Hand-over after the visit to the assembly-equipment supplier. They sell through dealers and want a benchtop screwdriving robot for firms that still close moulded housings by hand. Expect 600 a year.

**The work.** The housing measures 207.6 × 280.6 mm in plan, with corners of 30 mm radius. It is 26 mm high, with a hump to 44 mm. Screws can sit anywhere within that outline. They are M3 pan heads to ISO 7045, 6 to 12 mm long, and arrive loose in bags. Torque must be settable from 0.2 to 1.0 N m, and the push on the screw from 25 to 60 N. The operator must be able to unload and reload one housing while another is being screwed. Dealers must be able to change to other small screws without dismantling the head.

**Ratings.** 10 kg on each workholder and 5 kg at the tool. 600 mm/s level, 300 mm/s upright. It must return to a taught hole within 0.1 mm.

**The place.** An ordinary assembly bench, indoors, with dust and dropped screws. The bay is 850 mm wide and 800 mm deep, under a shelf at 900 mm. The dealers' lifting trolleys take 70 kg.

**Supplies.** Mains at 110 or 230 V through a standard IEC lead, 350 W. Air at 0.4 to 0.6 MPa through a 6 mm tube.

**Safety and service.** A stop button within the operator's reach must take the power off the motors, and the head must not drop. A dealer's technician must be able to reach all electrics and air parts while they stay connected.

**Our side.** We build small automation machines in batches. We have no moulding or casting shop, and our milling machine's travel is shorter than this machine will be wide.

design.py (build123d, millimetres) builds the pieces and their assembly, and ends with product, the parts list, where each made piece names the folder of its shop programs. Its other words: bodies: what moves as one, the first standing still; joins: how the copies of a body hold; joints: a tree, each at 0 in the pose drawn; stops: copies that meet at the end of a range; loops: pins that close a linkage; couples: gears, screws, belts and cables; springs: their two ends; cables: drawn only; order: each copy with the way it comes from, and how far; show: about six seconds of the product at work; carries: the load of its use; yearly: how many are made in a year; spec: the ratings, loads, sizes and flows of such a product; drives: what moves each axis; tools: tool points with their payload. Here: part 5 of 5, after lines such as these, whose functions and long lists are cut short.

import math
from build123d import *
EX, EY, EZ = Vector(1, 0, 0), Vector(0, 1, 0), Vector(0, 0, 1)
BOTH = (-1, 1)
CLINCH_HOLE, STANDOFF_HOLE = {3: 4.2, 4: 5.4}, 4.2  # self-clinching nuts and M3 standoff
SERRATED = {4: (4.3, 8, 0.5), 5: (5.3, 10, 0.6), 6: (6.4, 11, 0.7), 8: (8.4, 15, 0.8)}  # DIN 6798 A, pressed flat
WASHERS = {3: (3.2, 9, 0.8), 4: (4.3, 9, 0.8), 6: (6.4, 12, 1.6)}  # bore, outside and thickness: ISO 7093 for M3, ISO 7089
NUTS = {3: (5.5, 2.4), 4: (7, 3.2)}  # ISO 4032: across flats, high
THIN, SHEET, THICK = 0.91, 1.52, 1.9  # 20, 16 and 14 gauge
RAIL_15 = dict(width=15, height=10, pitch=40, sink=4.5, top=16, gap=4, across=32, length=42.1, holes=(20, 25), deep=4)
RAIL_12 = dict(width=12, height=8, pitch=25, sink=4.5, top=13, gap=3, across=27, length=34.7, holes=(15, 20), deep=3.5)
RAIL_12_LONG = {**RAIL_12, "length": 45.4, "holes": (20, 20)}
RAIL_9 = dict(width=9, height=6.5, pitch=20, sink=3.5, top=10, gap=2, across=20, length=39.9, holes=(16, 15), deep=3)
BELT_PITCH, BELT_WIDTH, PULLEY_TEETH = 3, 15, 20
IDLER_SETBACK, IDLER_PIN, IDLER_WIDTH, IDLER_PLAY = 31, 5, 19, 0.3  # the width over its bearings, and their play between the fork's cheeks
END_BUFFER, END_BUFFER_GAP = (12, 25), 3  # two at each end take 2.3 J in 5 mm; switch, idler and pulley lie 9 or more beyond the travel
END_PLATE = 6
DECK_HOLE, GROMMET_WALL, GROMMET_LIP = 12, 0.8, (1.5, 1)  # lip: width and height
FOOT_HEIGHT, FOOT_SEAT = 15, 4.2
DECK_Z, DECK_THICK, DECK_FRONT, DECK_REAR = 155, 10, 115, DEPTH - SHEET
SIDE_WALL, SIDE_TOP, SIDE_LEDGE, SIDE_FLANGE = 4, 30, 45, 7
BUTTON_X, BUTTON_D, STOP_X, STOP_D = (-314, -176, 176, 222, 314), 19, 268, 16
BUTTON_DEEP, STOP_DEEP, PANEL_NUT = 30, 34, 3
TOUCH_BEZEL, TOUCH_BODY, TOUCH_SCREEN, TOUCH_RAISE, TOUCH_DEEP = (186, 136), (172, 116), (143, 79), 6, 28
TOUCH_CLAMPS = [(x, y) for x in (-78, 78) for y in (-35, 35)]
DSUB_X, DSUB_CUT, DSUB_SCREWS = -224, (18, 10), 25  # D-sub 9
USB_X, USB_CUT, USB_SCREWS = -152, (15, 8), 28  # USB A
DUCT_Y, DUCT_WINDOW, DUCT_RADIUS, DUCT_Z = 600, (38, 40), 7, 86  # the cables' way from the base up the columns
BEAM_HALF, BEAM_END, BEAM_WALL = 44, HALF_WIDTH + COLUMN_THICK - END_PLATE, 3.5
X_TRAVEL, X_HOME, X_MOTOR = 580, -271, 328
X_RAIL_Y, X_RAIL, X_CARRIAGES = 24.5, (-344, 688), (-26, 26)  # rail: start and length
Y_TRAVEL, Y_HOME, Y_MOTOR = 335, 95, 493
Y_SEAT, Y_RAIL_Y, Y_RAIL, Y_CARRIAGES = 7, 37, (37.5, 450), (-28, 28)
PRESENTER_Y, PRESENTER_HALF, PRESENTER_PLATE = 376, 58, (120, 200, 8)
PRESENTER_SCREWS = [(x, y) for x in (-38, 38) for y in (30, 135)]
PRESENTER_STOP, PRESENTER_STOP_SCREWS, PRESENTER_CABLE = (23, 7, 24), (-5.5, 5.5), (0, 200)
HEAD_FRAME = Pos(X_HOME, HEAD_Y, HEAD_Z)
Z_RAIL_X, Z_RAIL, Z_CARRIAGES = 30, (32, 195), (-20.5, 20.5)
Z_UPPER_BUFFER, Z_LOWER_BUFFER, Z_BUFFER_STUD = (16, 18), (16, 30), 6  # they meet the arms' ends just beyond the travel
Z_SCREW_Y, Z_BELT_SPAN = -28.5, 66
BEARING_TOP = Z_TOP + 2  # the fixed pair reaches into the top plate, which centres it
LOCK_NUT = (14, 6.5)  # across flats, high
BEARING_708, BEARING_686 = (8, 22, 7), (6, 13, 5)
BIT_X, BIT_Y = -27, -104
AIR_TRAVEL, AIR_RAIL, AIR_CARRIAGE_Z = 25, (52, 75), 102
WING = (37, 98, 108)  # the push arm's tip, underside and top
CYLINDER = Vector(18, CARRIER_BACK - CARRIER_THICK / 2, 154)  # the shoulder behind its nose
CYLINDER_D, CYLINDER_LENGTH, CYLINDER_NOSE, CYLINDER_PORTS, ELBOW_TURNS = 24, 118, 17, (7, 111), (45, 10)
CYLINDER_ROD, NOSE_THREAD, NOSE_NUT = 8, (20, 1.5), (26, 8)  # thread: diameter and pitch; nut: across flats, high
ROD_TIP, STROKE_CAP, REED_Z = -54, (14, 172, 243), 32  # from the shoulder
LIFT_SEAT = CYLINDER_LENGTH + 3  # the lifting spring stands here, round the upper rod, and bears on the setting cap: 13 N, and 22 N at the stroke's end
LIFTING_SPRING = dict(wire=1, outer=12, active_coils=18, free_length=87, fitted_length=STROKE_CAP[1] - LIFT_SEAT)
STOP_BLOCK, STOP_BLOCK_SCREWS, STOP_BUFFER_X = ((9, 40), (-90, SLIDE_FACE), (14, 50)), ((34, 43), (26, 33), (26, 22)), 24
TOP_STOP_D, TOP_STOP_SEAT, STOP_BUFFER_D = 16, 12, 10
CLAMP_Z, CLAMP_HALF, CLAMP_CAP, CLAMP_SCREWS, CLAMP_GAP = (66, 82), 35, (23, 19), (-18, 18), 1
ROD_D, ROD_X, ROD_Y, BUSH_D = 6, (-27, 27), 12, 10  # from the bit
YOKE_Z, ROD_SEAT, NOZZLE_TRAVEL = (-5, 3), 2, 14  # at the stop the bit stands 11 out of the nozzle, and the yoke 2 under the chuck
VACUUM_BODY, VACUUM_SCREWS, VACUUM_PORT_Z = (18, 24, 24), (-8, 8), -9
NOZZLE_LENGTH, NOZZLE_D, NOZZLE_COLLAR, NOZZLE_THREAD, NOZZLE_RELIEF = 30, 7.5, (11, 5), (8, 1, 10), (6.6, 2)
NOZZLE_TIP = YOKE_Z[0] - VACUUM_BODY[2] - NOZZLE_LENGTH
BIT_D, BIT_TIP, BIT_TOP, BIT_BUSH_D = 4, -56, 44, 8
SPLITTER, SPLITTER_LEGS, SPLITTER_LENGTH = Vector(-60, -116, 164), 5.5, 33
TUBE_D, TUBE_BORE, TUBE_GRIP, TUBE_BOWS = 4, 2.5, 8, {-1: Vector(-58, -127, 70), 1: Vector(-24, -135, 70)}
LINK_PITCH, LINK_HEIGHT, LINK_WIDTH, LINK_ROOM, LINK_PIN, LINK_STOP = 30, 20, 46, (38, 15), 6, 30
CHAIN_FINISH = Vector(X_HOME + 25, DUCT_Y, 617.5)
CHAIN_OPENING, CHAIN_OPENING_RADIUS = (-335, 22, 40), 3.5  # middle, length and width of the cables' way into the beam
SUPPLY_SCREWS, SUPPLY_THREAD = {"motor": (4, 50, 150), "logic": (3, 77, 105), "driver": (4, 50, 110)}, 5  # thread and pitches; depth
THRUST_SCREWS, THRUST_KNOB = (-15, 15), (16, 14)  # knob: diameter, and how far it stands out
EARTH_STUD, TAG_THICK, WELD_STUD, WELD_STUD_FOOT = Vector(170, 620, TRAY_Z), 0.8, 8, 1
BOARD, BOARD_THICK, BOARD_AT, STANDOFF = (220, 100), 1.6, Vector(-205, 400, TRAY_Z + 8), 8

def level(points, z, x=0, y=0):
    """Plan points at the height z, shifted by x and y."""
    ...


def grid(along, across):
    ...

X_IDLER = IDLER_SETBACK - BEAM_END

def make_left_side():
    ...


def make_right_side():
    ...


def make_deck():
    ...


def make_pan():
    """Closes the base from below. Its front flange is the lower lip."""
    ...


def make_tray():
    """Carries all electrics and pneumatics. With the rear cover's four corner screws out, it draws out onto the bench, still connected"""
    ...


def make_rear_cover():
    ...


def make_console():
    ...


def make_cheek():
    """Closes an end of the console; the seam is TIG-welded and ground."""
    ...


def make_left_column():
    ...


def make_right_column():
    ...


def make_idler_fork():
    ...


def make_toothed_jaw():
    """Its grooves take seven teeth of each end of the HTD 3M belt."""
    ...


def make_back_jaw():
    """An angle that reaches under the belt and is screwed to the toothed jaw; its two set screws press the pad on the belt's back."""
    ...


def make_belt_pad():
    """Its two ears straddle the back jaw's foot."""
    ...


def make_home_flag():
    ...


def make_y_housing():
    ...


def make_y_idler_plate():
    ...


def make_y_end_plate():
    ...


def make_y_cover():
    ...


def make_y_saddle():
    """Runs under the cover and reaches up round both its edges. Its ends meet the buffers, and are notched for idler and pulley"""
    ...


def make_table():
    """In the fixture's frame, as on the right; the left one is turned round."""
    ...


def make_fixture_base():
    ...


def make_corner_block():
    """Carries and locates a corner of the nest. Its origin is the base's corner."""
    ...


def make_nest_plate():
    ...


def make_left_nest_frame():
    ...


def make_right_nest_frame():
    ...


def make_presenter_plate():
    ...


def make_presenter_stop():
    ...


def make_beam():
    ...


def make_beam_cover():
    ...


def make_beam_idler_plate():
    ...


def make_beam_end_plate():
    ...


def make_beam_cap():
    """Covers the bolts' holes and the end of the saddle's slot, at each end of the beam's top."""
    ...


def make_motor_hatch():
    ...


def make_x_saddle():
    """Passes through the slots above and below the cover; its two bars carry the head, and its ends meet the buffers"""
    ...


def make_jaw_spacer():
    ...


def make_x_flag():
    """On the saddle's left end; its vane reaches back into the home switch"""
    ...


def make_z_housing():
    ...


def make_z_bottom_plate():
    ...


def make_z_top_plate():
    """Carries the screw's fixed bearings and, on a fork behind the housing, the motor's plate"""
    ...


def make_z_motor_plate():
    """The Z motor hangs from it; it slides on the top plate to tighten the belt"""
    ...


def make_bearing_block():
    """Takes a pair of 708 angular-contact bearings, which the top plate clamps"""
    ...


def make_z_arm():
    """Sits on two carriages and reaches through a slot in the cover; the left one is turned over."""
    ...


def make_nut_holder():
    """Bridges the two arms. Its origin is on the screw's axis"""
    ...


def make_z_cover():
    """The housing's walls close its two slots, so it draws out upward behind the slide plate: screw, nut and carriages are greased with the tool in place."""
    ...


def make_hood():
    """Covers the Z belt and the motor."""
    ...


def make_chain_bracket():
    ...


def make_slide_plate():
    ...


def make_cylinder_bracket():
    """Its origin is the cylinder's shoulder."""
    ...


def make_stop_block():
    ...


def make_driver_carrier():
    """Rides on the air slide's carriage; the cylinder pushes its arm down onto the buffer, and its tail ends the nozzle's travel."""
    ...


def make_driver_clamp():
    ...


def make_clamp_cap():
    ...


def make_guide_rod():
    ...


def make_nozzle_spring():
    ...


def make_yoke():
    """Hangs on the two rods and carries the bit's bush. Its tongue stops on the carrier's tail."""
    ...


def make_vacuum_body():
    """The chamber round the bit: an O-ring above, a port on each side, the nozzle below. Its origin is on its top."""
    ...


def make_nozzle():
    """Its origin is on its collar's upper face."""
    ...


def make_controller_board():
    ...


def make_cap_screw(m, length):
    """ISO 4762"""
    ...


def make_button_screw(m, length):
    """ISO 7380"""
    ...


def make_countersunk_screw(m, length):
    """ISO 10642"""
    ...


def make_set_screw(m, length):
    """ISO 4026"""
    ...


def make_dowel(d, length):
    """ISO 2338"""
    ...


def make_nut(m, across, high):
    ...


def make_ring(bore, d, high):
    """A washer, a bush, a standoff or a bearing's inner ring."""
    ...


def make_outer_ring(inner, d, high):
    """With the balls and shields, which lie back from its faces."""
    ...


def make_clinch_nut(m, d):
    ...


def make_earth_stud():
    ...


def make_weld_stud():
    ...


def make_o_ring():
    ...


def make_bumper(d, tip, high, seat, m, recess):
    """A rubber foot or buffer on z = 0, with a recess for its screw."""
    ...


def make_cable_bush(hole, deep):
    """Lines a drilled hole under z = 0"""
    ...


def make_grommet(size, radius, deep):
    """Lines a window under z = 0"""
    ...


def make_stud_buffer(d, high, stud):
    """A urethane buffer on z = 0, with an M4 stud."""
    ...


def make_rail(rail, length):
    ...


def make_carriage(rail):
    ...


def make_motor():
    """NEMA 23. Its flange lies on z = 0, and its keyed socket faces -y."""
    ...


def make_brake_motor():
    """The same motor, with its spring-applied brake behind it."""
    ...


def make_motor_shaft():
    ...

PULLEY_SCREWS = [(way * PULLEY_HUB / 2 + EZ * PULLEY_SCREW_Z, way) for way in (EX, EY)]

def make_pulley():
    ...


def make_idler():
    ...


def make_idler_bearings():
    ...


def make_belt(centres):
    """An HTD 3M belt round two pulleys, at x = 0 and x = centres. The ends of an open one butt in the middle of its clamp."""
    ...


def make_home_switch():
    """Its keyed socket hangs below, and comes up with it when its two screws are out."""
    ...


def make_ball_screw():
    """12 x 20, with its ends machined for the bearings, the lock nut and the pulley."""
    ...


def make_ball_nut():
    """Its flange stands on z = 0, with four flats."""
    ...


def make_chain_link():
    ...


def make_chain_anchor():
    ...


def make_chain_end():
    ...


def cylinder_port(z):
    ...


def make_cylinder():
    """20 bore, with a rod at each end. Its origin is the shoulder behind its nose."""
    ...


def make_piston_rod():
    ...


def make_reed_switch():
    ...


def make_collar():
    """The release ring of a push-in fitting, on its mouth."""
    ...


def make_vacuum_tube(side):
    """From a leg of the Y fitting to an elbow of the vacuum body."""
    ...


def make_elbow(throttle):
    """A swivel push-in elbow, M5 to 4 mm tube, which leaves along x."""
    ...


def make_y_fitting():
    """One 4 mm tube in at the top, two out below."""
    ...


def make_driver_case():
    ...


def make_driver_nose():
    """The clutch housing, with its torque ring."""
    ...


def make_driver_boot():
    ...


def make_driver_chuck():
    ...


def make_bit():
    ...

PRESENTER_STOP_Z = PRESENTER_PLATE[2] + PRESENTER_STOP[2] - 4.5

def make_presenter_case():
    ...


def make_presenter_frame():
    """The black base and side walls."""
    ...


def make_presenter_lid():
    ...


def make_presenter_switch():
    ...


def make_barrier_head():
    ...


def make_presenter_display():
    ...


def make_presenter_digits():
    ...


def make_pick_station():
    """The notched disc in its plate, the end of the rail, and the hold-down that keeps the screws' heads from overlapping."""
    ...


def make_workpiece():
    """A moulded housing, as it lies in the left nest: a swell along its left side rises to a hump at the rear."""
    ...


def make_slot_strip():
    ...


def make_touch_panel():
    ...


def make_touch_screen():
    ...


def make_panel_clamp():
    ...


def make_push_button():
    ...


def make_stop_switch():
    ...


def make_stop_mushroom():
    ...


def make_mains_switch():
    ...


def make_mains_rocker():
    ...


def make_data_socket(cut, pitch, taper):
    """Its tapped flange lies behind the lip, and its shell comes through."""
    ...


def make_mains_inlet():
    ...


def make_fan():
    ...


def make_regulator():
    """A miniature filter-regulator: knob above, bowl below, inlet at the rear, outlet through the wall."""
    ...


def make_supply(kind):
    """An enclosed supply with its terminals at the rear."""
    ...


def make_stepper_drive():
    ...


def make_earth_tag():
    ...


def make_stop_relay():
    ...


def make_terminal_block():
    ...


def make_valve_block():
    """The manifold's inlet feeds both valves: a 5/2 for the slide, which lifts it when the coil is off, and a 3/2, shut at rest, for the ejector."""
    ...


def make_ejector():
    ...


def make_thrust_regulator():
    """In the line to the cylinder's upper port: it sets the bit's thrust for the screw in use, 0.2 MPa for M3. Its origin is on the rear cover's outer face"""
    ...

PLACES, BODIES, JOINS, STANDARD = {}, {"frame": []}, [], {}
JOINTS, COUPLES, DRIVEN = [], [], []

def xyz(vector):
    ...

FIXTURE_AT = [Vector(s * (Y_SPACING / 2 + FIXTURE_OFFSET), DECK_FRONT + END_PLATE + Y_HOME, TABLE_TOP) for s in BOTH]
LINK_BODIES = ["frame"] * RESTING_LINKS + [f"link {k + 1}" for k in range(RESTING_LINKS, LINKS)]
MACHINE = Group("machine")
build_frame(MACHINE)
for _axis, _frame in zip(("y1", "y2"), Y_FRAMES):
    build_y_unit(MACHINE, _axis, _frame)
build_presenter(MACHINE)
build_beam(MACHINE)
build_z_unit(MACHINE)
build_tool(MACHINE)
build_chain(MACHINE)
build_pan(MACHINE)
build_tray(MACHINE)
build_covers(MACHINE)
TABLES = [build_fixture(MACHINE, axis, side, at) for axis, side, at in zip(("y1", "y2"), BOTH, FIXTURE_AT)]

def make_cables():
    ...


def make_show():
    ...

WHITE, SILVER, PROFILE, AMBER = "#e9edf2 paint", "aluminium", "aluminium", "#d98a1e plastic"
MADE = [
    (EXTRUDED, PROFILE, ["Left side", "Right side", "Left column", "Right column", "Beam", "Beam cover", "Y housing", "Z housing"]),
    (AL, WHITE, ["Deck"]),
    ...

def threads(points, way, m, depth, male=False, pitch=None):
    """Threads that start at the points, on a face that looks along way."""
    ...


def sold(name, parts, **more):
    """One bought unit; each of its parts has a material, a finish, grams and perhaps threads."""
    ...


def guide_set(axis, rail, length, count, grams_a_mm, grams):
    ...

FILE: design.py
def make_pieces():
    black, blue, steel, origin = "black plastic", "#2f6fe0 plastic", "stainless steel", [(0, 0, 0)]
    pieces = {name: {"folder": name.lower().replace(" ", "_"), "material": material, "finish": finish} for material, finish, names in MADE for name in names}
    m, pitch, length = NOZZLE_THREAD
    pieces["Nozzle"]["threads"] = threads([(0, 0, length)], EZ, m, length - NOZZLE_RELIEF[1], True, pitch)
    pieces["Vacuum body"]["threads"] = threads([(0, 0, -VACUUM_BODY[2])], -EZ, m, length + 1.5, pitch=pitch)
    pieces["Driver carrier"]["threads"] = threads([(CYLINDER.X, CYLINDER.Y, WING[2])], EZ, 6, WING[2] - WING[1])
    pieces |= STANDARD | {piece: {"bought": name} for piece, name in {
        "Washer M4": "ISO7089 M4", "Washer M6": "ISO7089 M6", "Nut M3": "ISO4032 M3", "Nut M4": "ISO4032 M4", "Jam nut M6": "ISO4035 M6",
        "Clinch nut M3": "CLINCH M3", "Clinch nut M4": "CLINCH M4", "Standoff": f"STANDOFF M3x{STANDOFF}", "Earth stud": "STUD M4x12", "Bit seal": "ORING 4x1.5",
        "Floating bearing inner": "BEARING 686", "Floating bearing outer": "BEARING 686"}.items()}
    port_thread = threads([(0, 0, -4)], -EZ, 5, 4, True)
    for unit in (
        guide_set("X", RAIL_15, X_RAIL[1], "two carriages", 1.06, 59), guide_set("Y", RAIL_12, Y_RAIL[1], "two carriages", 0.65, 34),
        guide_set("Z", RAIL_9, Z_RAIL[1], "two carriages", 0.38, 26), guide_set("Air", RAIL_12_LONG, AIR_RAIL[1], "one long carriage", 0.65, 54),
        sold("stepper motor NEMA 23, 56 long, 1.2 N m, 2.8 A", {"Motor": ("steel", "black paint", 570), "Motor shaft": ("steel", "steel", 130)}),
        sold("stepper motor NEMA 23, 1.2 N m, 2.8 A, with a spring-applied brake 2 N m, 24 V 5 W", {"Brake motor": ("steel", "black paint", 970), "Brake motor shaft": ("steel", "steel", 130)}),
        sold("timing pulley HTD 3M, 20 teeth, 6.35 bore", {"Pulley": ("aluminium", SILVER, 12, [t for at, way in PULLEY_SCREWS for t in threads([at], way, 3, 3.8)])}),
        sold("toothed idler HTD 3M, 20 teeth, on two shielded ball bearings", {"Idler": ("aluminium", SILVER, 9), "Idler bearings": ("steel", "steel", 6)}),
        *[sold(f"timing belt, round tooth, 3 mm pitch, 15 wide, {form}, {2 * centres + BELT_PITCH * PULLEY_TEETH} long", {piece: ("rubber", "black rubber", round(centres * 0.08))}, flexible=True)
          for piece, centres, form in (("X belt", X_MOTOR - X_IDLER, "open"), ("Y belt", Y_MOTOR - IDLER_SETBACK, "open"), ("Z belt", Z_BELT_SPAN, "endless"))],
        sold("ball screw 12 x 20, C7, with flanged nut and machined ends", {"Ball screw": ("steel", "steel", 195, threads([(0, 0, BEARING_TOP + LOCK_NUT[1])], EZ, 8, LOCK_NUT[1] + 1, True, 1)), "Ball nut": ("steel", "steel", 150)}),
        sold("angular-contact ball bearing 708, 8 x 22 x 7", {"Fixed bearing inner": ("steel", "steel", 4), "Fixed bearing outer": ("steel", "steel", 8)}),
        sold("bearing lock nut M8 x 1, 14 across flats, with its locking set screw", {"Lock nut": ("steel", "blackened steel", 6, threads(origin, -EZ, 8, LOCK_NUT[1], pitch=1))}),
        sold("large washer ISO 7093 M3, 9 x 0.8", {"Large washer M3": ("steel", "zinc steel", 0.35)}),
        *[sold(f"serrated lock washer DIN 6798 A, M{m}", {f"Serrated washer M{m}": ("spring steel", "zinc steel", round(0.003 * (d * d - bore * bore) * t * 2, 2))}) for m, (bore, d, t) in SERRATED.items()],
        sold("capacitor-discharge weld stud M4 x 8, ISO 13918", {"Weld stud": ("steel", "copper", 0.9, threads([(0, 0, WELD_STUD)], EZ, 4, WELD_STUD - WELD_STUD_FOOT, True))}),
        sold("slotted photoelectric switch 24 V, NPN, with a keyed 3-pin JST PH socket", {"Home switch": ("PC", black, 3)}),
        *[sold(f"urethane buffer {d} x {high}, 90 Shore A, on an M4 stud", {piece: ("TPU", "black rubber", grams, threads([(0, 0, -Z_BUFFER_STUD)], -EZ, 4, Z_BUFFER_STUD, True))})
          for piece, (d, high), grams in (("Upper Z buffer", Z_UPPER_BUFFER, 5), ("Lower Z buffer", Z_LOWER_BUFFER, 8))],
        sold("rubber foot 30 x 15, 80 Shore A, with a steel washer, screw hole M5, 40 kg", {"Foot": ("rubber", "black rubber", 11)}),
        sold("urethane stop 16 x 20 with a steel sleeve, screw hole M5", {"Top stop": ("TPU", "#c8203a plastic", 5)}),
        sold("urethane buffer 10 x 23 on an M4 stud", {"Stop buffer": ("TPU", "#e3ea9a plastic", 3, threads([(0, 0, -8)], -EZ, 4, 8, True))}),
        sold("urethane buffer 12 x 25, 90 Shore A, on an M4 stud", {"End buffer": ("TPU", "black rubber", 4, threads([(0, 0, -END_PLATE)], -EZ, 4, END_PLATE, True))}),
        *[sold(name, {piece: ("rubber", "black rubber", grams)}) for name, piece, grams in (
            ("rubber cable bush for a 12 hole", "Deck bush", 0.5), ("rubber grommet for a 38 x 40 window", "Duct grommet", 1), ("rubber grommet for a 22 x 40 window", "Beam grommet", 0.8))],
        sold("sintered bronze bush 6 x 10 x 16", {"Guide bush": ("bronze", "bronze", 5.5)}),
        sold("oiled sintered bronze bush 4 x 8 x 8", {"Bit bush": ("bronze", "bronze", 2)}),
        sold("cylinder nose nut M20 x 1.5, 26 across flats", {"Nose nut M20": ("steel", "zinc steel", 17, threads(origin, -EZ, NOSE_THREAD[0], NOSE_NUT[1], pitch=NOSE_THREAD[1]))}),
        sold("air cylinder, 20 bore, 25 stroke, M5 ports, 8 through rod with M6 end, setting cap and 13 N lifting spring, and a 24 V reed switch", {
            "Lifting spring": (steel, steel, 4),
            "Cylinder": (steel, steel, 160, threads([(0, 0, -CYLINDER_NOSE)], -EZ, NOSE_THREAD[0], CYLINDER_NOSE, True, NOSE_THREAD[1]) + threads([cylinder_port(z) for z in CYLINDER_PORTS], -EY, 5, 4.5)),
            "Piston rod": (steel, steel, 115, threads([(0, 0, ROD_TIP)], -EZ, 6, 16, True)), "Reed switch": ("PA6", black, 2)}),
        sold("push-in flow-control elbow M5, 4 mm tube", {"Throttle elbow": ("PBT", black, 8, port_thread), "Throttle elbow collar": ("POM", blue, 0.2)}),
        sold("push-in elbow M5, 4 mm tube", {"Elbow": ("PBT", black, 5, port_thread), "Elbow collar": ("POM", blue, 0.2)}),
        sold("push-in Y fitting, 4 mm tube", {"Y fitting": ("PBT", black, 6), "Y fitting collar": ("POM", blue, 0.2)}),
        *[sold(f"polyurethane tube 4 x 2.5, {length} long", {f"{side} vacuum tube": ("TPU", "#dcdcd4 plastic", 1.7)}) for side, length in (("Left", 185), ("Right", 195))],
        sold("electric screwdriver, geared DC motor 30 V 48 W, clutch 0.1 to 1.2 N m, 1000 rpm, with bit", {
            "Driver case": ("ABS", "#ff8a10 plastic", 300), "Driver nose": ("steel", "black paint", 110), "Driver boot": ("rubber", "black rubber", 12), "Driver chuck": ("steel", "blackened steel", 70), "Bit": ("steel", "steel", 8)}),
        sold(f"drag chain {LINK_ROOM[1]} x {LINK_ROOM[0]}, pitch {LINK_PITCH}, with end brackets", {"Chain link": ("PA6-GF30", black, 9), "Chain anchor": ("PA6-GF30", black, 7), "Chain end": ("PA6-GF30", black, 7)}),
        sold("screw presenter for M1 to M5, 24 V 10 W, with counter", {
            "Presenter case": ("steel", "#d9dee6 paint", 2100, threads([(x, 0, PRESENTER_STOP_Z) for x in PRESENTER_STOP_SCREWS], -EY, 3, 6)),
            "Presenter frame": ("steel", "black paint", 750, threads(level(PRESENTER_SCREWS, PRESENTER_PLATE[2]), -EZ, 4, 6)), "Presenter lid": ("PC", "#39414d plastic", 25),
            "Pick station": (steel, steel, 45), "Presenter display": ("ABS", black, 15), "Presenter digits": ("PC", "red plastic", 2),
            "Presenter switch": ("PA6", black, 2), "Light barrier": ("PC", black, 1)}),
        sold("moulded housing, the customer's workpiece", {"Workpiece": ("ABS", "#f3d9e8 plastic", 220)}, prop=True),
        sold("T-slot cover strip, 7 mm slot", {"Slot strip": ("PVC", "#1e8fe8 plastic", 14)}),
        sold("touch panel, 7 inch, 24 V 6 W, RS-232 and USB", {"Touch panel": ("ABS", "#23272e plastic", 480, threads(level(TOUCH_CLAMPS, -TOUCH_DEEP), -EZ, 3, 6)), "Touch screen": ("glass", "#eef6fb plastic", 70)}),
        sold("mounting clamp for the touch panel", {"Panel clamp": ("steel", "zinc steel", 5)}),
        sold("stainless push button for a 19 hole, momentary, 24 V 2 A", {"Push button": (steel, steel, 18, threads(origin, EZ, BUTTON_D, 16, True, 1))}),
        sold("panel nut M19 x 1", {"Button nut": (steel, steel, 3, threads(origin, -EZ, BUTTON_D, PANEL_NUT, pitch=1))}),
        sold("emergency stop 16 mm, 30 mushroom, twist release, 2 NC", {"Stop switch": ("PA6", "#f2c414 plastic", 14, threads(origin, EZ, STOP_D, 16, True, 1)), "Stop mushroom": ("PC", "#c8102e plastic", 6)}),
        sold("panel nut M16 x 1", {"Stop nut": (steel, steel, 3, threads(origin, -EZ, STOP_D, PANEL_NUT, pitch=1))}),
        sold("lit rocker switch 31 x 25, 2-pole, 16 A, 250 V", {"Mains switch": ("PA6", black, 8), "Mains rocker": ("PC", "red plastic", 2)}),
        *[sold(name, {piece: ("steel", "#2b3442 paint", 9, threads([(s * pitch / 2, 0, -THICK) for s in BOTH], EZ, 3, 4))})
          for name, piece, pitch in (("D-sub 9 panel socket", "Serial socket", DSUB_SCREWS), ("USB A panel socket", "USB socket", USB_SCREWS))],
        sold("IEC C14 inlet with fuse T6.3 A, 250 V", {"Mains inlet": ("PA6", black, 18)}),
        sold("ring terminal M4", {"Earth tag": ("copper", "tin", 1)}),
        sold("fan 80 x 25, 24 V 2 W", {"Fan": ("PBT", black, 80)}),
        sold("miniature filter-regulator, 6 mm push-in ports, 0.05 to 0.7 MPa", {"Regulator": ("zinc", "#c9ccd0 paint", 110)}),
        *[sold(name, {f"{kind.title()} supply": ("aluminium", SILVER, grams, threads(level(grid(*SUPPLY_SCREWS[kind][1:]), 0), -EZ, SUPPLY_SCREWS[kind][0], SUPPLY_THREAD))}) for kind, name, grams in (
            ("motor", "enclosed power supply 110/230 V to 48 V, 350 W", 760), ("logic", "enclosed power supply 110/230 V to 24 V, 108 W", 340), ("driver", "screwdriver power pack 110/230 V to 30 V, 60 W, with start and torque signals", 450))],
        sold("microstepping drive 20 to 50 V, 4.2 A peak, with 24 V opto inputs and a ready output", {"Stepper drive": ("aluminium", "black paint", 280)}),
        sold("power relay, 24 V 3 W coil, two poles of 25 A at 250 V AC and 120 A inrush, covered", {"Stop relay": ("PA6", "#e0b81e plastic", 110)}),
        sold("terminal block for L, N and PE, 16 A, covered", {"Terminal block": ("PA6", "grey plastic", 70)}),
        sold("manifold with a 6 mm inlet and silencers, a 5/2 spring-return and a 3/2 normally closed solenoid valve, each 24 V 2.5 W", {"Valve block": ("aluminium", SILVER, 330)}),
        sold("vacuum ejector with filter and 24 V vacuum switch", {"Ejector": ("aluminium", "#3a3f46 paint", 120)}),
        sold("miniature relieving regulator with reverse flow, for panel mounting, 4 mm push-in ports, 0.05 to 0.7 MPa", {"Thrust regulator": ("PBT", "grey plastic", 45, threads([(x, 0, -SHEET) for x in THRUST_SCREWS], EZ, 3, 5))}),
    ):
        pieces |= unit
    return pieces


def copies(piece, part):
    return [at * part for at in PLACES[piece]]


if __name__ == "__main__":
    assembly = Compound(children=[
        *copies("Deck", make_deck()),  # Deck
        *copies("Deck bush", make_cable_bush(DECK_HOLE, DECK_THICK)),  # Deck bush
        *copies("Left side", make_left_side()),  # Left side
        *copies("Duct grommet", make_grommet(DUCT_WINDOW, DUCT_RADIUS, SIDE_WALL)),  # Duct grommet
        *copies("Slot strip", make_slot_strip()),  # Slot strip
        *copies("Left column", make_left_column()),  # Left column
        *copies("Right side", make_right_side()),  # Right side
        *copies("Right column", make_right_column()),  # Right column
        *copies("Y housing", make_y_housing()),  # Y housing
        *copies("Y rail", make_rail(RAIL_12, Y_RAIL[1])),  # Y rail
        *copies("Home switch", make_home_switch()),  # Home switch
        *copies("Motor", make_motor()),  # Motor
        *copies("Motor shaft", make_motor_shaft()),  # Motor shaft
        *copies("Pulley", make_pulley()),  # Pulley
        *copies("Y idler plate", make_y_idler_plate()),  # Y idler plate
        *copies("Idler fork", make_idler_fork()),  # Idler fork
        *copies("Idler", make_idler()),  # Idler
        *copies("Idler bearings", make_idler_bearings()),  # Idler bearings
        *copies("Back jaw", make_back_jaw()),  # Back jaw
        *copies("Belt pad", make_belt_pad()),  # Belt pad
        *copies("Y belt", make_belt(Y_MOTOR - IDLER_SETBACK)),  # Y belt
        *copies("Toothed jaw", make_toothed_jaw()),  # Toothed jaw
        *copies("Home flag", make_home_flag()),  # Home flag
        *copies("Y carriage", make_carriage(RAIL_12)),  # Y carriage
        *copies("End buffer", make_stud_buffer(*END_BUFFER, END_PLATE)),  # End buffer
        *copies("Upper Z buffer", make_stud_buffer(*Z_UPPER_BUFFER, Z_BUFFER_STUD)),  # Upper Z buffer
        *copies("Lower Z buffer", make_stud_buffer(*Z_LOWER_BUFFER, Z_BUFFER_STUD)),  # Lower Z buffer
        *copies("Y end plate", make_y_end_plate()),  # Y end plate
        *copies("Y saddle", make_y_saddle()),  # Y saddle
        *copies("Y cover", make_y_cover()),  # Y cover
        *copies("Presenter plate", make_presenter_plate()),  # Presenter plate
        *copies("Presenter stop", make_presenter_stop()),  # Presenter stop
        *copies("Presenter case", make_presenter_case()),  # Presenter case
        *copies("Presenter frame", make_presenter_frame()),  # Presenter frame
        *copies("Presenter lid", make_presenter_lid()),  # Presenter lid
        *copies("Pick station", make_pick_station()),  # Pick station
        *copies("Presenter display", make_presenter_display()),  # Presenter display
        *copies("Presenter digits", make_presenter_digits()),  # Presenter digits
        *copies("Presenter switch", make_presenter_switch()),  # Presenter switch
        *copies("Light barrier", make_barrier_head()),  # Light barrier
        *copies("Washer M6", make_ring(*WASHERS[6])),  # Washer M6
        *copies("Beam", make_beam()),  # Beam
        *copies("Beam grommet", make_grommet(CHAIN_OPENING[1:], CHAIN_OPENING_RADIUS, BEAM_WALL)),  # Beam grommet
        *copies("X rail", make_rail(RAIL_15, X_RAIL[1])),  # X rail
        *copies("Motor hatch", make_motor_hatch()),  # Motor hatch
        *copies("Beam idler plate", make_beam_idler_plate()),  # Beam idler plate
        *copies("X belt", make_belt(X_MOTOR - X_IDLER)),  # X belt
        *copies("X carriage", make_carriage(RAIL_15)),  # X carriage
        *copies("Beam end plate", make_beam_end_plate()),  # Beam end plate
        *copies("Jaw spacer", make_jaw_spacer()),  # Jaw spacer
        *copies("X saddle", make_x_saddle()),  # X saddle
        *copies("X flag", make_x_flag()),  # X flag
        *copies("Beam cover", make_beam_cover()),  # Beam cover
        *copies("Beam cap", make_beam_cap()),  # Beam cap
        *copies("Z housing", make_z_housing()),  # Z housing
        *copies("Z rail", make_rail(RAIL_9, Z_RAIL[1])),  # Z rail
        *copies("Z carriage", make_carriage(RAIL_9)),  # Z carriage
        *copies("Z arm", make_z_arm()),  # Z arm
        *copies("Ball screw", make_ball_screw()),  # Ball screw
        *copies("Ball nut", make_ball_nut()),  # Ball nut
        *copies("Nut holder", make_nut_holder()),  # Nut holder
        *copies("Bearing block", make_bearing_block()),  # Bearing block
        *copies("Fixed bearing outer", make_outer_ring(12.5, *BEARING_708[1:])),  # Fixed bearing outer
        *copies("Fixed bearing inner", make_ring(BEARING_708[0], 12.5, BEARING_708[2])),  # Fixed bearing inner
        *copies("Lock nut", make_nut(8, *LOCK_NUT)),  # Lock nut
        *copies("Z bottom plate", make_z_bottom_plate()),  # Z bottom plate
        *copies("Floating bearing outer", make_outer_ring(8.2, *BEARING_686[1:])),  # Floating bearing outer
        *copies("Floating bearing inner", make_ring(BEARING_686[0], 8.2, BEARING_686[2])),  # Floating bearing inner
        *copies("Z top plate", make_z_top_plate()),  # Z top plate
        *copies("Brake motor", make_brake_motor()),  # Brake motor
        *copies("Brake motor shaft", make_motor_shaft()),  # Brake motor shaft
        *copies("Z motor plate", make_z_motor_plate()),  # Z motor plate
        *copies("Z belt", make_belt(Z_BELT_SPAN)),  # Z belt
        *copies("Washer M4", make_ring(*WASHERS[4])),  # Washer M4
        *copies("Z cover", make_z_cover()),  # Z cover
        *copies("Hood", make_hood()),  # Hood
        *copies("Chain bracket", make_chain_bracket()),  # Chain bracket
        *copies("Clinch nut M3", make_clinch_nut(3, 6.3)),  # Clinch nut M3
        *copies("Slide plate", make_slide_plate()),  # Slide plate
        *copies("Air rail", make_rail(RAIL_12, AIR_RAIL[1])),  # Air rail
        *copies("Cylinder bracket", make_cylinder_bracket()),  # Cylinder bracket
        *copies("Air carriage", make_carriage(RAIL_12_LONG)),  # Air carriage
        *copies("Top stop", make_bumper(TOP_STOP_D, TOP_STOP_D, 20, TOP_STOP_SEAT, 5, 9.5)),  # Top stop
        *copies("Cylinder", make_cylinder()),  # Cylinder
        *copies("Piston rod", make_piston_rod()),  # Piston rod
        *copies("Reed switch", make_reed_switch()),  # Reed switch
        *copies("Lifting spring", make_ring(LIFTING_SPRING["outer"] - 2 * LIFTING_SPRING["wire"], LIFTING_SPRING["outer"], LIFTING_SPRING["fitted_length"])),  # Lifting spring
        *copies("Nose nut M20", make_nut(NOSE_THREAD[0], *NOSE_NUT)),  # Nose nut M20
        *copies("Jam nut M6", make_nut(6, 10, 3)),  # Jam nut M6
        *copies("Throttle elbow", make_elbow(True)),  # Throttle elbow
        *copies("Throttle elbow collar", make_collar()),  # Throttle elbow collar

        *copies("Driver clamp", make_driver_clamp()),  # Driver clamp
        *copies("Guide bush", make_ring(ROD_D + 0.05, BUSH_D, CLAMP_Z[1] - CLAMP_Z[0])),  # Guide bush
        *copies("Driver carrier", make_driver_carrier()),  # Driver carrier
        *copies("Stop block", make_stop_block()),  # Stop block
        *copies("Stop buffer", make_stud_buffer(STOP_BUFFER_D, WING[1] - AIR_TRAVEL - STOP_BLOCK[2][1], 8)),  # Stop buffer
        *copies("Driver case", make_driver_case()),  # Driver case
        *copies("Driver nose", make_driver_nose()),  # Driver nose
        *copies("Driver boot", make_driver_boot()),  # Driver boot
        *copies("Driver chuck", make_driver_chuck()),  # Driver chuck
        *copies("Bit", make_bit()),  # Bit
        *copies("Clamp cap", make_clamp_cap()),  # Clamp cap
        *copies("Vacuum body", make_vacuum_body()),  # Vacuum body
        *copies("Bit seal", make_o_ring()),  # Bit seal
        *copies("Yoke", make_yoke()),  # Yoke
        *copies("Bit bush", make_ring(BIT_D + 0.02, BIT_BUSH_D, YOKE_Z[1] - YOKE_Z[0])),  # Bit bush
        *copies("Guide rod", make_guide_rod()),  # Guide rod
        *copies("Nozzle", make_nozzle()),  # Nozzle
        *copies("Elbow", make_elbow(False)),  # Elbow
        *copies("Elbow collar", make_collar()),  # Elbow collar
        *copies("Nozzle spring", make_nozzle_spring()),  # Nozzle spring
        *copies("Large washer M3", make_ring(*WASHERS[3])),  # Large washer M3
        *copies("Y fitting", make_y_fitting()),  # Y fitting
        *copies("Y fitting collar", make_collar()),  # Y fitting collar
        *copies("Left vacuum tube", make_vacuum_tube(-1)),  # Left vacuum tube
        *copies("Right vacuum tube", make_vacuum_tube(1)),  # Right vacuum tube
        *copies("Chain anchor", make_chain_anchor()),  # Chain anchor
        *copies("Chain end", make_chain_end()),  # Chain end
        *copies("Chain link", make_chain_link()),  # Chain link
        *copies("Earth tag", make_earth_tag()),  # Earth tag
        *copies("Pan", make_pan()),  # Pan
        *copies("Tray", make_tray()),  # Tray
        *copies("Clinch nut M4", make_clinch_nut(4, 7.9)),  # Clinch nut M4
        *copies("Standoff", make_ring(3, STANDOFF_HOLE, STANDOFF)),  # Standoff
        *copies("Earth stud", make_earth_stud()),  # Earth stud
        *copies("Nut M4", make_nut(4, *NUTS[4])),  # Nut M4
        *copies("Controller board", make_controller_board()),  # Controller board
        *copies("Motor supply", make_supply("motor")),  # Motor supply
        *copies("Logic supply", make_supply("logic")),  # Logic supply
        *copies("Driver supply", make_supply("driver")),  # Driver supply
        *copies("Stepper drive", make_stepper_drive()),  # Stepper drive
        *copies("Stop relay", make_stop_relay()),  # Stop relay
        *copies("Terminal block", make_terminal_block()),  # Terminal block
        *copies("Valve block", make_valve_block()),  # Valve block
        *copies("Ejector", make_ejector()),  # Ejector
        *copies("Thrust regulator", make_thrust_regulator()),  # Thrust regulator
        *copies("Serial socket", make_data_socket(DSUB_CUT, DSUB_SCREWS, 1.5)),  # Serial socket
        *copies("USB socket", make_data_socket(USB_CUT, USB_SCREWS, 0)),  # USB socket
        *copies("Mains switch", make_mains_switch()),  # Mains switch
        *copies("Mains rocker", make_mains_rocker()),  # Mains rocker
        *copies("Foot", make_bumper(30, 25, FOOT_HEIGHT, FOOT_SEAT, 5, 11)),  # Foot
        *copies("Regulator", make_regulator()),  # Regulator
        *copies("Rear cover", make_rear_cover()),  # Rear cover
        *copies("Weld stud", make_weld_stud()),  # Weld stud
        *copies("Fan", make_fan()),  # Fan
        *copies("Mains inlet", make_mains_inlet()),  # Mains inlet
        *copies("Nut M3", make_nut(3, *NUTS[3])),  # Nut M3
        *copies("Console", make_console()),  # Console
        *copies("Cheek", make_cheek()),  # Cheek
        *copies("Push button", make_push_button()),  # Push button
        *copies("Button nut", make_nut(BUTTON_D, 22, PANEL_NUT)),  # Button nut
        *copies("Stop switch", make_stop_switch()),  # Stop switch
        *copies("Stop mushroom", make_stop_mushroom()),  # Stop mushroom
        *copies("Stop nut", make_nut(STOP_D, 19, PANEL_NUT)),  # Stop nut
        *copies("Touch panel", make_touch_panel()),  # Touch panel
        *copies("Touch screen", make_touch_screen()),  # Touch screen
        *copies("Panel clamp", make_panel_clamp()),  # Panel clamp
        *copies("Table", make_table()),  # Table
        *copies("Fixture base", make_fixture_base()),  # Fixture base
        *copies("Corner block", make_corner_block()),  # Corner block
        *copies("Nest plate", make_nest_plate()),  # Nest plate
        *copies("Left nest frame", make_left_nest_frame()),  # Left nest frame
        *copies("Workpiece", make_workpiece()),  # Workpiece
        *copies("Right nest frame", make_right_nest_frame()),  # Right nest frame
        *copies("Serrated washer M4", make_ring(*SERRATED[4])),  # Serrated washer M4
        *copies("Serrated washer M5", make_ring(*SERRATED[5])),  # Serrated washer M5
        *copies("Serrated washer M6", make_ring(*SERRATED[6])),  # Serrated washer M6
        *copies("Serrated washer M8", make_ring(*SERRATED[8])),  # Serrated washer M8
        *copies("Button screw M3x5", make_button_screw(3, 5)),  # Button screw M3x5
        *copies("Button screw M3x6", make_button_screw(3, 6)),  # Button screw M3x6
        *copies("Button screw M3x8", make_button_screw(3, 8)),  # Button screw M3x8
        *copies("Button screw M3x10", make_button_screw(3, 10)),  # Button screw M3x10
        *copies("Button screw M3x12", make_button_screw(3, 12)),  # Button screw M3x12
        *copies("Button screw M4x6", make_button_screw(4, 6)),  # Button screw M4x6
        *copies("Button screw M4x8", make_button_screw(4, 8)),  # Button screw M4x8
        *copies("Button screw M4x12", make_button_screw(4, 12)),  # Button screw M4x12
        *copies("Button screw M4x14", make_button_screw(4, 14)),  # Button screw M4x14
        *copies("Button screw M4x16", make_button_screw(4, 16)),  # Button screw M4x16
        *copies("Button screw M4x20", make_button_screw(4, 20)),  # Button screw M4x20
        *copies("Button screw M4x30", make_button_screw(4, 30)),  # Button screw M4x30
        *copies("Button screw M5x8", make_button_screw(5, 8)),  # Button screw M5x8
        *copies("Button screw M5x16", make_button_screw(5, 16)),  # Button screw M5x16
        *copies("Cap screw M3x5", make_cap_screw(3, 5)),  # Cap screw M3x5
        *copies("Cap screw M3x6", make_cap_screw(3, 6)),  # Cap screw M3x6
        *copies("Cap screw M3x8", make_cap_screw(3, 8)),  # Cap screw M3x8
        *copies("Cap screw M3x10", make_cap_screw(3, 10)),  # Cap screw M3x10
        *copies("Cap screw M3x12", make_cap_screw(3, 12)),  # Cap screw M3x12
        *copies("Cap screw M3x30", make_cap_screw(3, 30)),  # Cap screw M3x30
        *copies("Cap screw M4x10", make_cap_screw(4, 10)),  # Cap screw M4x10
        *copies("Cap screw M4x14", make_cap_screw(4, 14)),  # Cap screw M4x14
        *copies("Cap screw M4x16", make_cap_screw(4, 16)),  # Cap screw M4x16
        *copies("Cap screw M4x30", make_cap_screw(4, 30)),  # Cap screw M4x30
        *copies("Cap screw M5x12", make_cap_screw(5, 12)),  # Cap screw M5x12
        *copies("Cap screw M5x20", make_cap_screw(5, 20)),  # Cap screw M5x20
        *copies("Cap screw M6x16", make_cap_screw(6, 16)),  # Cap screw M6x16
        *copies("Cap screw M8x16", make_cap_screw(8, 16)),  # Cap screw M8x16
        *copies("Countersunk screw M3x6", make_countersunk_screw(3, 6)),  # Countersunk screw M3x6
        *copies("Countersunk screw M3x8", make_countersunk_screw(3, 8)),  # Countersunk screw M3x8
        *copies("Countersunk screw M3x16", make_countersunk_screw(3, 16)),  # Countersunk screw M3x16
        *copies("Countersunk screw M4x12", make_countersunk_screw(4, 12)),  # Countersunk screw M4x12
        *copies("Countersunk screw M4x14", make_countersunk_screw(4, 14)),  # Countersunk screw M4x14
        *copies("Countersunk screw M4x16", make_countersunk_screw(4, 16)),  # Countersunk screw M4x16
        *copies("Set screw M3x3", make_set_screw(3, 3)),  # Set screw M3x3
        *copies("Set screw M3x4", make_set_screw(3, 4)),  # Set screw M3x4
        *copies("Set screw M4x12", make_set_screw(4, 12)),  # Set screw M4x12
        *copies("Dowel 4x12", make_dowel(4, 12)),  # Dowel 4x12
        *copies("Dowel 5x16", make_dowel(5, 16)),  # Dowel 5x16
        *copies("Dowel 5x24", make_dowel(5, 24)),  # Dowel 5x24
        *copies("Dowel 6x20", make_dowel(6, 20)),  # Dowel 6x20
    ])

BIT_AT = HEAD_FRAME.position + Vector(BIT_X, BIT_Y, 0)

# Supply rails
#   110/230 V, T6.3 A fuse in the inlet -> two-pole rocker -> terminal block -> the logic supply, and through both poles of the stop relay -> the motor supply and the driver's power pack.
#   Earth: inlet -> its own stud and nut in the galvanised tray -> terminal block -> the supplies, the welded studs of pan, rear cover and console, and a bare land on the deck;
#     from the deck, serrated washers carry it on to the sides, the columns and the beam.
#   48 V 7.3 A, motor supply -> four stepper drives (4.2 A peak each) -> X, Y1, Y2 and Z motors (2.8 A, four cores of 0.5 mm2). No contact lies in this rail.
#   30 V 2 A, driver's power pack -> five-core lead in the drag chain -> screwdriver.
#   24 V 4.5 A, logic supply -> controller board, which makes its own 5 V.
# Board outputs: step and direction to each drive; Z brake (0.2 A), slide valve and vacuum valve (0.1 A each), relay coil, fan, driver start, and 24 V to the presenter and the touch panel.
# Board inputs: four home switches, the cylinder's reed switch, vacuum switch, screw ready, torque reached, five buttons, each drive's ready contact; RS-232 to the touch panel and the D-sub.
# The stop button's first contact breaks the 24 V of the relay coil, the drives' step inputs, the brake, the slide valve and the driver's start, whatever the processor does:
#   the steps cease and the drives lose their supply, the brake closes, and the slide valve's spring sends the bit up. Its second contact tells the board.
#   A drive that still reports ready after a stop shows a welded relay, and the board will not start again.
# A drive that trips or loses its 48 V opens its ready contact: that closes the Z brake through a transistor of its own, and tells the processor to halt the other axes.
# Air: 0.4 to 0.6 MPa -> filter-regulator -> the manifold's inlet; 5/2 valve -> the cylinder's lower port, and through the thrust regulator its upper one; 3/2 valve -> ejector -> Y fitting -> both sides of the vacuum body.
product = {
    "name": "Benchtop screwdriving robot with two shuttle tables",
    "yearly": 600,
    "pieces": make_pieces(),
    "bodies": BODIES,
    "joins": JOINS,
    "joints": JOINTS,
    "couples": COUPLES,
    "drives": DRIVEN,
    "loops": [{"between": [LINK_BODIES[-1], "x carriage"], "at": xyz(CHAIN_FINISH), "axis": [0, -1, 0]}],
    "stops": [
        {"joint": "air slide", "at": 0, "between": ["Driver carrier-1", "Top stop-1"]},
        {"joint": "air slide", "at": AIR_TRAVEL, "between": ["Driver carrier-1", "Stop buffer-1"]},
        {"joint": "nozzle", "at": 0, "between": ["Large washer M3-1", "Guide bush-1"]},
        {"joint": "nozzle", "at": NOZZLE_TRAVEL, "between": ["Yoke-1", "Driver carrier-1"]},
    ],
    "springs": [{"copy": f"Nozzle spring-{k}", "from": ["nozzle", xyz(BIT_AT + Vector(x, ROD_Y, YOKE_Z[1]))], "to": ["air slide", xyz(BIT_AT + Vector(x, ROD_Y, CLAMP_Z[0]))]} for k, x in enumerate(ROD_X, 1)]
    + [{"copy": "Lifting spring-1", "from": ["z slide", xyz(HEAD_FRAME.position + CYLINDER + EZ * LIFT_SEAT)], "to": ["air slide", xyz(HEAD_FRAME.position + CYLINDER + EZ * STROKE_CAP[1])]}],
    "tools": [{"on": "Driver carrier-1", "at": xyz(BIT_AT + EZ * BIT_TIP), "payload_kg": 5}] + [{"on": table, "at": xyz(at), "payload_kg": 10} for table, at in zip(TABLES, FIXTURE_AT)],
    "carries": [{"on": [table], "newtons": 100} for table in TABLES],
    "cables": make_cables(),
    "order": MACHINE.steps,
    "show": make_show(),
    "spec": {
        "size": [720, 699, 747],
        "grams": 62000,
        "volts": 230,
        "watts": 350,
        "flows": [{"of": "air", "bar": 0.8, "in": xyz(BIT_AT + EZ * (NOZZLE_TIP + 1)), "out": xyz(HEAD_FRAME.position + SPLITTER + EZ * (SPLITTER_LENGTH - TUBE_GRIP - 2))}],  # the suction that holds the screw
    },
}
